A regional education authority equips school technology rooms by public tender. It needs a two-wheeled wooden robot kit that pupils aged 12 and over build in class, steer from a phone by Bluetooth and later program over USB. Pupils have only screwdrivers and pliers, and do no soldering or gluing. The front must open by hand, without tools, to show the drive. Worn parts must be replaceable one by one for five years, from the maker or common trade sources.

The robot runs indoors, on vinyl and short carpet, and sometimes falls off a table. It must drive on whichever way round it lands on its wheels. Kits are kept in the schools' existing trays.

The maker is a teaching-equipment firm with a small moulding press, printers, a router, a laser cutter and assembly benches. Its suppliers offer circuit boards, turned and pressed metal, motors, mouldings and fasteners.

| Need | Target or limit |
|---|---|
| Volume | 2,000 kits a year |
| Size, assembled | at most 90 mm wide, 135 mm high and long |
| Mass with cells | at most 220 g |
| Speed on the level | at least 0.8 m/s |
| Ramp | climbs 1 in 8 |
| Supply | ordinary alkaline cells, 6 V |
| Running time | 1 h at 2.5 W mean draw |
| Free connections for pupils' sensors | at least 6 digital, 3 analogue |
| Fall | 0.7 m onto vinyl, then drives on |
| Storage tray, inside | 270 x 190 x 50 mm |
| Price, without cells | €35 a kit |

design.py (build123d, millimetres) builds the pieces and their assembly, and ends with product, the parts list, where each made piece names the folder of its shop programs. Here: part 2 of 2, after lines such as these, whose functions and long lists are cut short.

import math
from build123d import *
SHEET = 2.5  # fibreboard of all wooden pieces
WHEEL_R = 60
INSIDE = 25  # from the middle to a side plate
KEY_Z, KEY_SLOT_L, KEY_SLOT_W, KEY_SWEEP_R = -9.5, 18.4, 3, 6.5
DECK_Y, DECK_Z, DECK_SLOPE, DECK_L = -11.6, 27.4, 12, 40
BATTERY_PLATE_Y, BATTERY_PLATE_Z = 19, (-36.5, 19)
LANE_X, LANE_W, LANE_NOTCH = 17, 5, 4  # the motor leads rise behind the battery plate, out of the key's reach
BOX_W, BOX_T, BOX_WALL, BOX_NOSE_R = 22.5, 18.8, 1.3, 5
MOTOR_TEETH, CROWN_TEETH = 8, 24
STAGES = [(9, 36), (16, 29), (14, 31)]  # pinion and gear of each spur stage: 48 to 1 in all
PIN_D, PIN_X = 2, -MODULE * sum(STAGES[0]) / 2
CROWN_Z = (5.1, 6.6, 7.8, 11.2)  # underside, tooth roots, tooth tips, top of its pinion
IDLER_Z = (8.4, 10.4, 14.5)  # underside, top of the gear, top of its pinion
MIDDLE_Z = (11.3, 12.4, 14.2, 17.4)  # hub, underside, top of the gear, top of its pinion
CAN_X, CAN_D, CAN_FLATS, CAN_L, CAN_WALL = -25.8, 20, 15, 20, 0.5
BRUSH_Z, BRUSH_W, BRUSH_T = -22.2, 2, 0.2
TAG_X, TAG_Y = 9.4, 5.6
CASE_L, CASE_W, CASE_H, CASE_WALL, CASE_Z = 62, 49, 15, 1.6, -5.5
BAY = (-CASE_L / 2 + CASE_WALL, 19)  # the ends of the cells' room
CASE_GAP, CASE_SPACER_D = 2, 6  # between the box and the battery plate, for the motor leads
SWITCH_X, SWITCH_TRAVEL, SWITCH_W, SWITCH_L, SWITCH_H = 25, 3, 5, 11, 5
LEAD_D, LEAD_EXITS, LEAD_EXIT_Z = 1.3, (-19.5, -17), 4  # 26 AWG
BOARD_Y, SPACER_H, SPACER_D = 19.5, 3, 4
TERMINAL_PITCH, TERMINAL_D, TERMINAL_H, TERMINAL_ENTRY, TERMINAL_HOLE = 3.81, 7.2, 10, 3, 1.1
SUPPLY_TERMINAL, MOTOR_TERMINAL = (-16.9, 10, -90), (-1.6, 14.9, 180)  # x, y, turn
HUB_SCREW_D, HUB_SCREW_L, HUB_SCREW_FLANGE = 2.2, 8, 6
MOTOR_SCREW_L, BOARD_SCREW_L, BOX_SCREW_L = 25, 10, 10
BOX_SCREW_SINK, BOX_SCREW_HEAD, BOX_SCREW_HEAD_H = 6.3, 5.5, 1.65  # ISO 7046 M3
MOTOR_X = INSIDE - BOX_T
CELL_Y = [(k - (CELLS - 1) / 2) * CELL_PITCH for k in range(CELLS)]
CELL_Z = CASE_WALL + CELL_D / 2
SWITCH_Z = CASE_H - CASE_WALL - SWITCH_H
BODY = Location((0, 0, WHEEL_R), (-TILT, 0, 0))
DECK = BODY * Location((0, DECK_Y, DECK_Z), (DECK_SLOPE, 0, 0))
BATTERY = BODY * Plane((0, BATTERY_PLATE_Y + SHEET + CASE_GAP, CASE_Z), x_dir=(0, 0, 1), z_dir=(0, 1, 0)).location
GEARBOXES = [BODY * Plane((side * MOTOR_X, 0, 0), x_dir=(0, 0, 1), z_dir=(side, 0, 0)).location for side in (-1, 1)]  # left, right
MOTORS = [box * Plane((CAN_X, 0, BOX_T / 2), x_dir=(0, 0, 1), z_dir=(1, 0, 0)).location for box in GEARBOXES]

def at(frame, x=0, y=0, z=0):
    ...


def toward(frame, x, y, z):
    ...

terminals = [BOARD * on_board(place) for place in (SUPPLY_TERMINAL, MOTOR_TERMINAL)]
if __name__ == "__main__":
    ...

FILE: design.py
    # One rail, 6 V from four AAA cells (2.7 V when half-spent cells reverse both motors, 10 V at most), 0.6 A lasting and 2.6 A at peak,
    # runs through the box's switch, which is the robot's stop, to the left terminal block. On the board it passes a 1.1 A resettable fuse
    # and a reverse-polarity MOSFET, and feeds
    #   two interlocked bridges of 3 A logic-level MOSFETs, which have no lock-out and coast while the processor is reset: A to the right
    #     motor and B to the left one, each by two red leads from the rear terminal block, and through a 0.35 A resettable fuse of its
    #     own, which a jammed motor trips;
    #   5 V and then 3.3 V, 150 mA, behind a diode, for the USB port, the headers and the processor and radio module, which runs down to 1.7 V.
    # Both four-pin headers carry 3.3 V, ground and two analogue inputs in that order, so a module's lead works on either.
    # The robot has no brakes, encoders or sensors, and no lead crosses a joint.
    def lead(finish, *points):
        return {"d": LEAD_D, "finish": finish, "through": [["body", at(frame, *place), toward(frame, *way)] for frame, place, way in points]}

    def motor_lead(side, front):
        """From a solder tag, under the motor, through a notch of the battery plate, up behind it and under the deck to the rear terminal block."""
        outer = side * (MOTOR_X + BOX_T / 2)
        tag_y, tag_z = -TAG_Y if front else TAG_Y, CAN_X + BRUSH_Z
        rank = side * (1.5 if front else 0.5)  # its place among the four, from the middle
        lane, gap_y = side * (LANE_X - 1.8) + 1.8 * rank, BATTERY_PLATE_Y + SHEET + CASE_GAP / 2
        foot, box_top = BATTERY_PLATE_Z[0], CASE_Z + CASE_L / 2
        pole = -rank * TERMINAL_PITCH
        block_x = MOTOR_TERMINAL[0] - pole
        return lead("red pvc",
                    (BODY, (outer + side * TAG_X, tag_y, tag_z), (0, 0, -1)),
                    (BODY, (outer, tag_y, -55.4), (-side, 0, 0)),
                    (BODY, (side * (2.6 if front else 4.6), tag_y + 3, -48.5), (-side * 0.1, 0.8, 1)),
                    (BODY, (side * (7 if front else 8), 12.5 if front else 15.5, -41 if front else -43), (side, 0.6, 0.3)),
                    (BODY, (lane, BATTERY_PLATE_Y, foot), (0, 1, 0.4)),
                    (BODY, (lane, gap_y, foot + LANE_NOTCH), (0, 0, 1)),
                    (BODY, (lane, gap_y, 5), (0, 0, 1)),
                    (BODY, (block_x, gap_y, box_top - 0.5), (0, 0, 1)),
                    (DECK, (block_x, DECK_L, -4), (0, 1, 0.3)),
                    (DECK, (block_x, DECK_L + 5.8, 1.8), (0, 0, 1)),
                    (terminals[1], (pole, -TERMINAL_D / 2 - 2, TERMINAL_ENTRY), (0, 1, 0)),
                    (terminals[1], (pole, 1, TERMINAL_ENTRY), (0, 1, 0)))

    def battery_lead(finish, exit_y, pole, sag, *inside):
        """Out of the box, in a slack loop along the left side plate, and up through the deck to the left terminal block."""
        along = BOARD_Y + SUPPLY_TERMINAL[1] - pole
        return lead(finish, *inside,
                    (BATTERY, (CASE_L / 2 - 0.7, exit_y, LEAD_EXIT_Z), (1, 0, 0)),
                    (BODY, (exit_y + 1, 22, 29), (0.3, -1, 0)),
                    (BODY, (exit_y + 4.5, along - 12.5, sag + 5), (0, 0, -1)),
                    (BODY, (exit_y / 2 - 9.8, along - 13, sag), (-1, 0, 0)),
                    (BODY, (0.9 - INSIDE, along - 13, sag + 4.6), (0, 0, 1)),
                    (DECK, (0.9 - INSIDE, along - 2, -SHEET / 2), (0, 0.1, 1)),
                    (DECK, (0.9 - INSIDE, along - 1, 3.2), (0, 0.25, 1)),
                    (terminals[0], (pole, -2.8, TERMINAL_ENTRY), (0, 1, 0)),
                    (terminals[0], (pole, 1, TERMINAL_ENTRY), (0, 1, 0)))

    tag_z = SWITCH_Z - 2
    cables = [
        *[motor_lead(side, front) for side in (-1, 1) for front in (True, False)],
        lead("red pvc", (BATTERY, (BAY[1], CELL_Y[0], CELL_Z), (1, 0, 0)), (BATTERY, (SWITCH_X, CELL_Y[0] + 6, CELL_Z), (0, 1, 0)), (BATTERY, (SWITCH_X, -3, tag_z), (0, 1, 0))),
        battery_lead("red pvc", LEAD_EXITS[0], 0.5 * TERMINAL_PITCH, 19, (BATTERY, (SWITCH_X, 0, tag_z - 0.5), (-0.4, -1, -0.6)), (BATTERY, (SWITCH_X - 2, -12, LEAD_EXIT_Z), (0, -1, 0))),
        battery_lead("black pvc", LEAD_EXITS[1], 1.5 * TERMINAL_PITCH, 16, (BATTERY, (BAY[1], CELL_Y[-1], CELL_Z), (1, 0, 0)),
                     (BATTERY, (SWITCH_X, CELL_Y[-1] - 6, 4), (0, -1, -0.3)), (BATTERY, (SWITCH_X - 0.5, -12, 3), (0, -1, 0))),
    ]

    def copies(name, *numbers):
        return [f"{name}-{n}" for n in numbers]

    def gear_motor(n):
        """All parts of the left (1) or right (2) gear motor."""
        single = ["Gearbox base", "Gearbox cover", "Gear pin", "Output shaft", "Middle gear", "Idler gear", "Crown gear", "Motor strap",
                  "Motor can", "Motor bush", "Motor end cap", "Motor rotor", "Motor winding", "Motor commutator", "Motor varistor", "Motor pinion"]
        return [f"{name}-{n}" for name in single] + [copy for name in ("Gearbox screw", "Motor magnet", "Motor brush") for copy in copies(name, 2 * n - 1, 2 * n)]

    def wooden(folder):
        return {"folder": folder, "material": "MDF", "finish": "#b08a4e MDF"}

    def part_of(unit):
        return lambda material, finish, grams, **more: {"bought": unit, "material": material, "finish": finish, "grams": grams, **more}

    tt = part_of("TT gear motor with gearbox 1:48, 3-6 V, 230 rpm, 1 A stalled, brushed, suppressed by a varistor ring, shaft on one side")
    box = part_of("battery holder with lid, switch and two screw holes, 4 x AAA, 62 x 49 x 15, 6 V")
    block = part_of("screw terminal block, 4 poles, pcb 3.81 mm, 10 A")
    strip, double_strip = (part_of(f"pin header {rows} x 4, 2.54 mm, 3 A") for rows in (1, 2))

    bodies, joints, couples, drives, hubs, motor_steps, wheel_steps = {"body": []}, [], [], [], [], [], []
    for n, side, gearbox, motor in zip((1, 2), ("left", "right"), GEARBOXES, MOTORS):
        out = toward(gearbox, 0, 0, 1)
        inward = [-v for v in out]
        pair = (2 * n - 1, 2 * n)
        bodies |= {
            f"{side} wheel": [f"{name}-{n}" for name in ("Output shaft", "Wheel", "Hub washer", "Hub screw")] + copies("Backing disc", *pair),
            f"{side} middle gear": [f"Middle gear-{n}"], f"{side} idler gear": [f"Idler gear-{n}"], f"{side} crown gear": [f"Crown gear-{n}"],
            f"{side} rotor": [f"{name}-{n}" for name in ("Motor rotor", "Motor winding", "Motor commutator", "Motor varistor", "Motor pinion")],
        }
        for name, place, axis in (("wheel", at(gearbox, 0, 0, BOX_T), [1, 0, 0]), ("middle gear", at(gearbox, PIN_X, 0, MIDDLE_Z[2]), [1, 0, 0]),
                                  ("idler gear", at(gearbox, 0, 0, IDLER_Z[1]), [1, 0, 0]), ("crown gear", at(gearbox, PIN_X, 0, CROWN_Z[2]), [1, 0, 0]),
                                  ("rotor", at(motor), toward(motor, 0, 0, out[0]))):
            joints.append({"name": f"{side} {name}", "type": "hinge", "on": "body", "moves": f"{side} {name}", "at": place, "axis": axis})
        for follows, drive, (small, large), between in (("middle gear", "wheel", STAGES[2], ("Middle gear", "Output shaft")),
                                                        ("idler gear", "middle gear", STAGES[1], ("Idler gear", "Middle gear")),
                                                        ("crown gear", "idler gear", STAGES[0], ("Crown gear", "Idler gear")),
                                                        ("rotor", "crown gear", (MOTOR_TEETH, CROWN_TEETH), ("Motor pinion", "Crown gear"))):
            couples.append({"follows": f"{side} {follows}", "drive": f"{side} {drive}", "ratio": -large / small, "between": [f"{name}-{n}" for name in between]})
        drives.append({"joint": f"{side} wheel", "by": [f"Motor can-{n}", f"Motor rotor-{n}"], "rated": 0.02, "peak": 0.08, "speed": 1380, "brake": False})
        motor_steps.append([{"put": [f"Side plate-{n}"]}, {"put": gear_motor(n), "from": inward, "travel": 20},
                            {"put": copies("Motor screw, nylon patch", *pair), "from": out, "travel": 30}, {"put": copies("Motor nut", *pair), "from": inward, "travel": 10}])
        hubs.append([*copies("Backing disc", *pair), f"Wheel-{n}", f"Hub washer-{n}"])  # the maker glues them up on a dummy shaft
        wheel_steps += [{"group": f"{side} wheel", "steps": [{"put": [copy], "from": out, "travel": 10} for copy in hubs[-1]]},
                        {"put": [f"@{side} wheel"], "from": out, "travel": 15}, {"put": [f"Hub screw-{n}"], "from": out, "travel": 15}]

    back, front, up, down = (toward(BODY, *way) for way in ((0, 1, 0), (0, -1, 0), (0, 0, 1), (0, 0, -1)))
    above, below = toward(DECK, 0, 0, 1), toward(DECK, 0, 0, -1)
    headers = [["Power header-1", *copies("Header pin", 1, 2, 3, 4)], ["Analogue header-1", *copies("Header pin", 5, 6, 7, 8)],
               ["Digital header-1", *copies("Digital pin", *range(1, 9))]]

    product = {
        "name": "Two-wheeled wooden robot kit",
        "yearly": 2000,
        "pieces": {
            "Wheel": wooden("wheel"), "Backing disc": wooden("backing_disc"), "Hub washer": wooden("hub_washer"),
            "Side plate": wooden("side_plate"), "Front plate": wooden("front_plate"), "Rear plate": wooden("rear_plate"),
            "Battery plate": wooden("battery_plate"), "Deck": wooden("deck"), "Key": wooden("key"),
            "Controller": {"folder": "controller", "material": "FR4", "finish": "black"},
            "Gearbox base": tt("ABS", "#c9c41c plastic", 3.2), "Gearbox cover": tt("ABS", "#c9c41c plastic", 3.2),
            "Gearbox screw": tt("steel", "zinc steel", 0.4), "Gear pin": tt("steel", "steel", 0.45),
            "Output shaft": tt("acetal (POM)", "white plastic", 1.3), "Middle gear": tt("acetal (POM)", "white plastic", 0.55),
            "Idler gear": tt("acetal (POM)", "white plastic", 0.8), "Crown gear": tt("acetal (POM)", "white plastic", 0.45),
            "Motor strap": tt("PC", "clear", 0.4, flexible=True),
            "Motor can": tt("steel", "zinc steel", 5.5),
            "Motor bush": tt("sintered bronze", "bronze", 0.15), "Motor magnet": tt("ferrite", "dark grey", 2),
            "Motor end cap": tt("PA6", "black plastic", 0.9), "Motor brush": tt("phosphor bronze", "copper", 0.05, flexible=True),
            "Motor rotor": tt("steel", "steel", 4.8), "Motor winding": tt("copper", "copper", 2.1), "Motor varistor": tt("ceramic", "dark grey", 0.15),
            "Motor commutator": tt("copper", "copper", 0.2), "Motor pinion": tt("acetal (POM)", "white plastic", 0.06),
            "Battery case": box("ABS", "black plastic", 14), "Battery lid": box("ABS", "black plastic", 3.8),
            "Power switch": box("steel", "zinc steel", 0.6), "Switch knob": box("ABS", "grey plastic", 0.1),
            "Plus contact": box("spring steel", "nickel", 0.15), "Battery link": box("spring steel", "nickel", 0.4, flexible=True),
            "Minus contact": box("spring steel", "nickel", 0.2, flexible=True),
            "Cell": {"bought": "CELL AAA", "grams": 11.5},
            "Terminal block": block("PA6", "#3f9a4a plastic", 0.8), "Terminal clamp": block("brass", "nickel", 0.4),
            "Power header": strip("PBT-GF30", "black plastic", 0.1), "Analogue header": strip("PBT-GF30", "#1b5fb4 plastic", 0.1),
            "Header pin": strip("brass", "brass", 0.04),
            "Digital header": double_strip("PBT-GF30", "#3f9a4a plastic", 0.2), "Digital pin": double_strip("brass", "brass", 0.04),
            "Hub screw": {"bought": "washer-head tapping screw 2.2 x 8, cross recess", "material": "steel", "finish": "nickel", "grams": 0.45,
                          "threads": [{"male": True, "d": HUB_SCREW_D, "pitch": -0.8, "from": [0, 0, 0], "to": [0, 0, -HUB_SCREW_L]}]},
            "Motor screw, nylon patch": {"bought": f"ISO7045 M3x{MOTOR_SCREW_L}"}, "Motor nut": {"bought": "ISO4032 M3"},
            "Box screw": {"bought": f"countersunk screw ISO 7046 M3 x {BOX_SCREW_L}, cross recess, nylon patch", "material": "steel", "finish": "zinc steel", "grams": 0.45,
                          "threads": [{"male": True, "d": 3, "pitch": 0.5, "from": [0, 0, -BOX_SCREW_HEAD_H], "to": [0, 0, -BOX_SCREW_L]}]},
            "Box nut": {"bought": "ISO4032 M3"},
            "Box spacer": {"bought": "round spacer M3 x 2, bore 3.2, outside 6, nylon", "material": "PA6", "finish": "black plastic", "grams": 0.05},
            "Board screw, nylon patch": {"bought": f"ISO7045 M2x{BOARD_SCREW_L}"}, "Board nut": {"bought": "ISO4032 M2"},
            "Spacer": {"bought": "round spacer M2 x 3, bore 2.2, outside 4, nylon", "material": "PA6", "finish": "black plastic", "grams": 0.03},
        },
        "bodies": bodies | {"battery lid": ["Battery lid-1"], "switch knob": ["Switch knob-1"]},
        "joins": [
            # the wooden pieces' press fits are push fits that scatter from snug to free; the lips, hooks, flats and hub screws hold
            *[[plate, side, "press"] for plate in ("Deck-1", "Battery plate-1") for side in copies("Side plate", 1, 2)],
            *[["Rear plate-1", side, "snap"] for side in copies("Side plate", 1, 2)],
            *[[under, over, "glue"] for layers in hubs for under, over in zip(layers, layers[1:])],
            *[[f"Wheel-{n}", f"Output shaft-{n}", "press"] for n in (1, 2)],
            *[[f"Backing disc-{n}", f"Output shaft-{(n + 1) // 2}", "press"] for n in range(1, 5)],
            *[[parts[0], copy, "press"] for parts in headers for copy in parts[1:]],
            *[[copy, "Controller-1", "solder"] for copy in copies("Terminal clamp", *range(1, 9)) + [copy for parts in headers for copy in parts[1:]]],
        ],
        "joints": joints + [
            {"name": "power switch", "type": "slide", "on": "body", "moves": "switch knob", "at": at(BATTERY, SWITCH_X, 0, CASE_H), "axis": [1, 0, 0],
             "range": [0, SWITCH_TRAVEL], "holds_by": ["Switch knob-1", "Power switch-1"]},
            {"name": "battery lid", "type": "slide", "on": "body", "moves": "battery lid", "at": at(BATTERY, 0, 0, CASE_H), "axis": down,
             "range": [0, CASE_L / 2 + BAY[1]], "comes_out": True, "lifted": True, "holds_by": ["Battery lid-1", "Battery case-1"]},
        ],
        "couples": couples,
        # the hanging body reacts 0.026 N m at most, so the program ramps the pulses up, and stops by letting the motors coast
        "drives": drives,
        "rolls": {"along": [0, -1, 0], "wheels": [["left wheel", "Wheel-1"], ["right wheel", "Wheel-2"]]},
        "cables": cables,
        # the leads are threaded once the key is turned, and are screwed into their terminals before the wheels go on, which the steps leave out
        "order": [
            {"group": "deck", "steps": [
                {"group": "controller", "steps": [
                    {"put": ["Controller-1"]},
                    *[{"put": [f"Terminal block-{n}", *copies("Terminal clamp", *range(4 * n - 3, 4 * n + 1))], "from": above, "travel": 10} for n in (1, 2)],
                    *[{"put": parts, "from": above, "travel": 10} for parts in headers]]},
                {"put": ["Deck-1"]},
                {"put": copies("Spacer", 1, 2, 3), "from": above, "travel": 10},
                {"put": ["@controller"], "from": above, "travel": 15},
                {"put": copies("Board screw, nylon patch", 1, 2, 3), "from": above, "travel": 20},
                {"put": copies("Board nut", 1, 2, 3), "from": below, "travel": 10}]},
            {"group": "core", "steps": [
                {"put": ["Battery plate-1"]},
                {"put": copies("Box spacer", 1, 2), "from": back, "travel": 10},
                {"put": ["Battery case-1", "Power switch-1", "Switch knob-1", "Plus contact-1", "Minus contact-1", *copies("Battery link", 1, 2, 3)], "from": back, "travel": 10},
                {"put": copies("Box screw", 1, 2), "from": back, "travel": 25},
                {"put": copies("Box nut", 1, 2), "from": front, "travel": 10},
                {"put": ["@deck"], "from": up, "travel": 15}]},
            {"group": "right side", "steps": motor_steps[1]},
            *motor_steps[0],
            {"put": ["@core"], "from": [1, 0, 0], "travel": 60},
            {"put": ["@right side"], "from": [1, 0, 0], "travel": 35},
            {"put": ["Rear plate-1"], "from": down, "travel": 55},
            {"put": ["Front plate-1"], "from": front, "travel": 15},
            {"put": ["Key-1"], "from": front, "travel": 45, "turn": {"at": at(BODY, 0, 0, KEY_Z), "axis": back, "angle": 90}},
            *wheel_steps,
            {"put": copies("Cell", 1, 2, 3, 4), "from": back, "travel": 20},
            {"put": ["Battery lid-1"], "from": down, "travel": 55},
        ],
        "show": [
            {"move": {"power switch": SWITCH_TRAVEL}, "seconds": 0.4},
            {"move": {"roll": 450}, "seconds": 2},
            {"move": {"roll": -150}, "seconds": 2.2},
            {"move": {"roll": 0}, "seconds": 1},
            {"move": {"power switch": 0}, "seconds": 0.4},
        ],
        "spec": {"grams": 196, "size": [85, 2 * WHEEL_R, 2 * WHEEL_R], "volts": 6, "watts": 2.5, "run_hours": 1, "celsius": [0, 60]},
    }
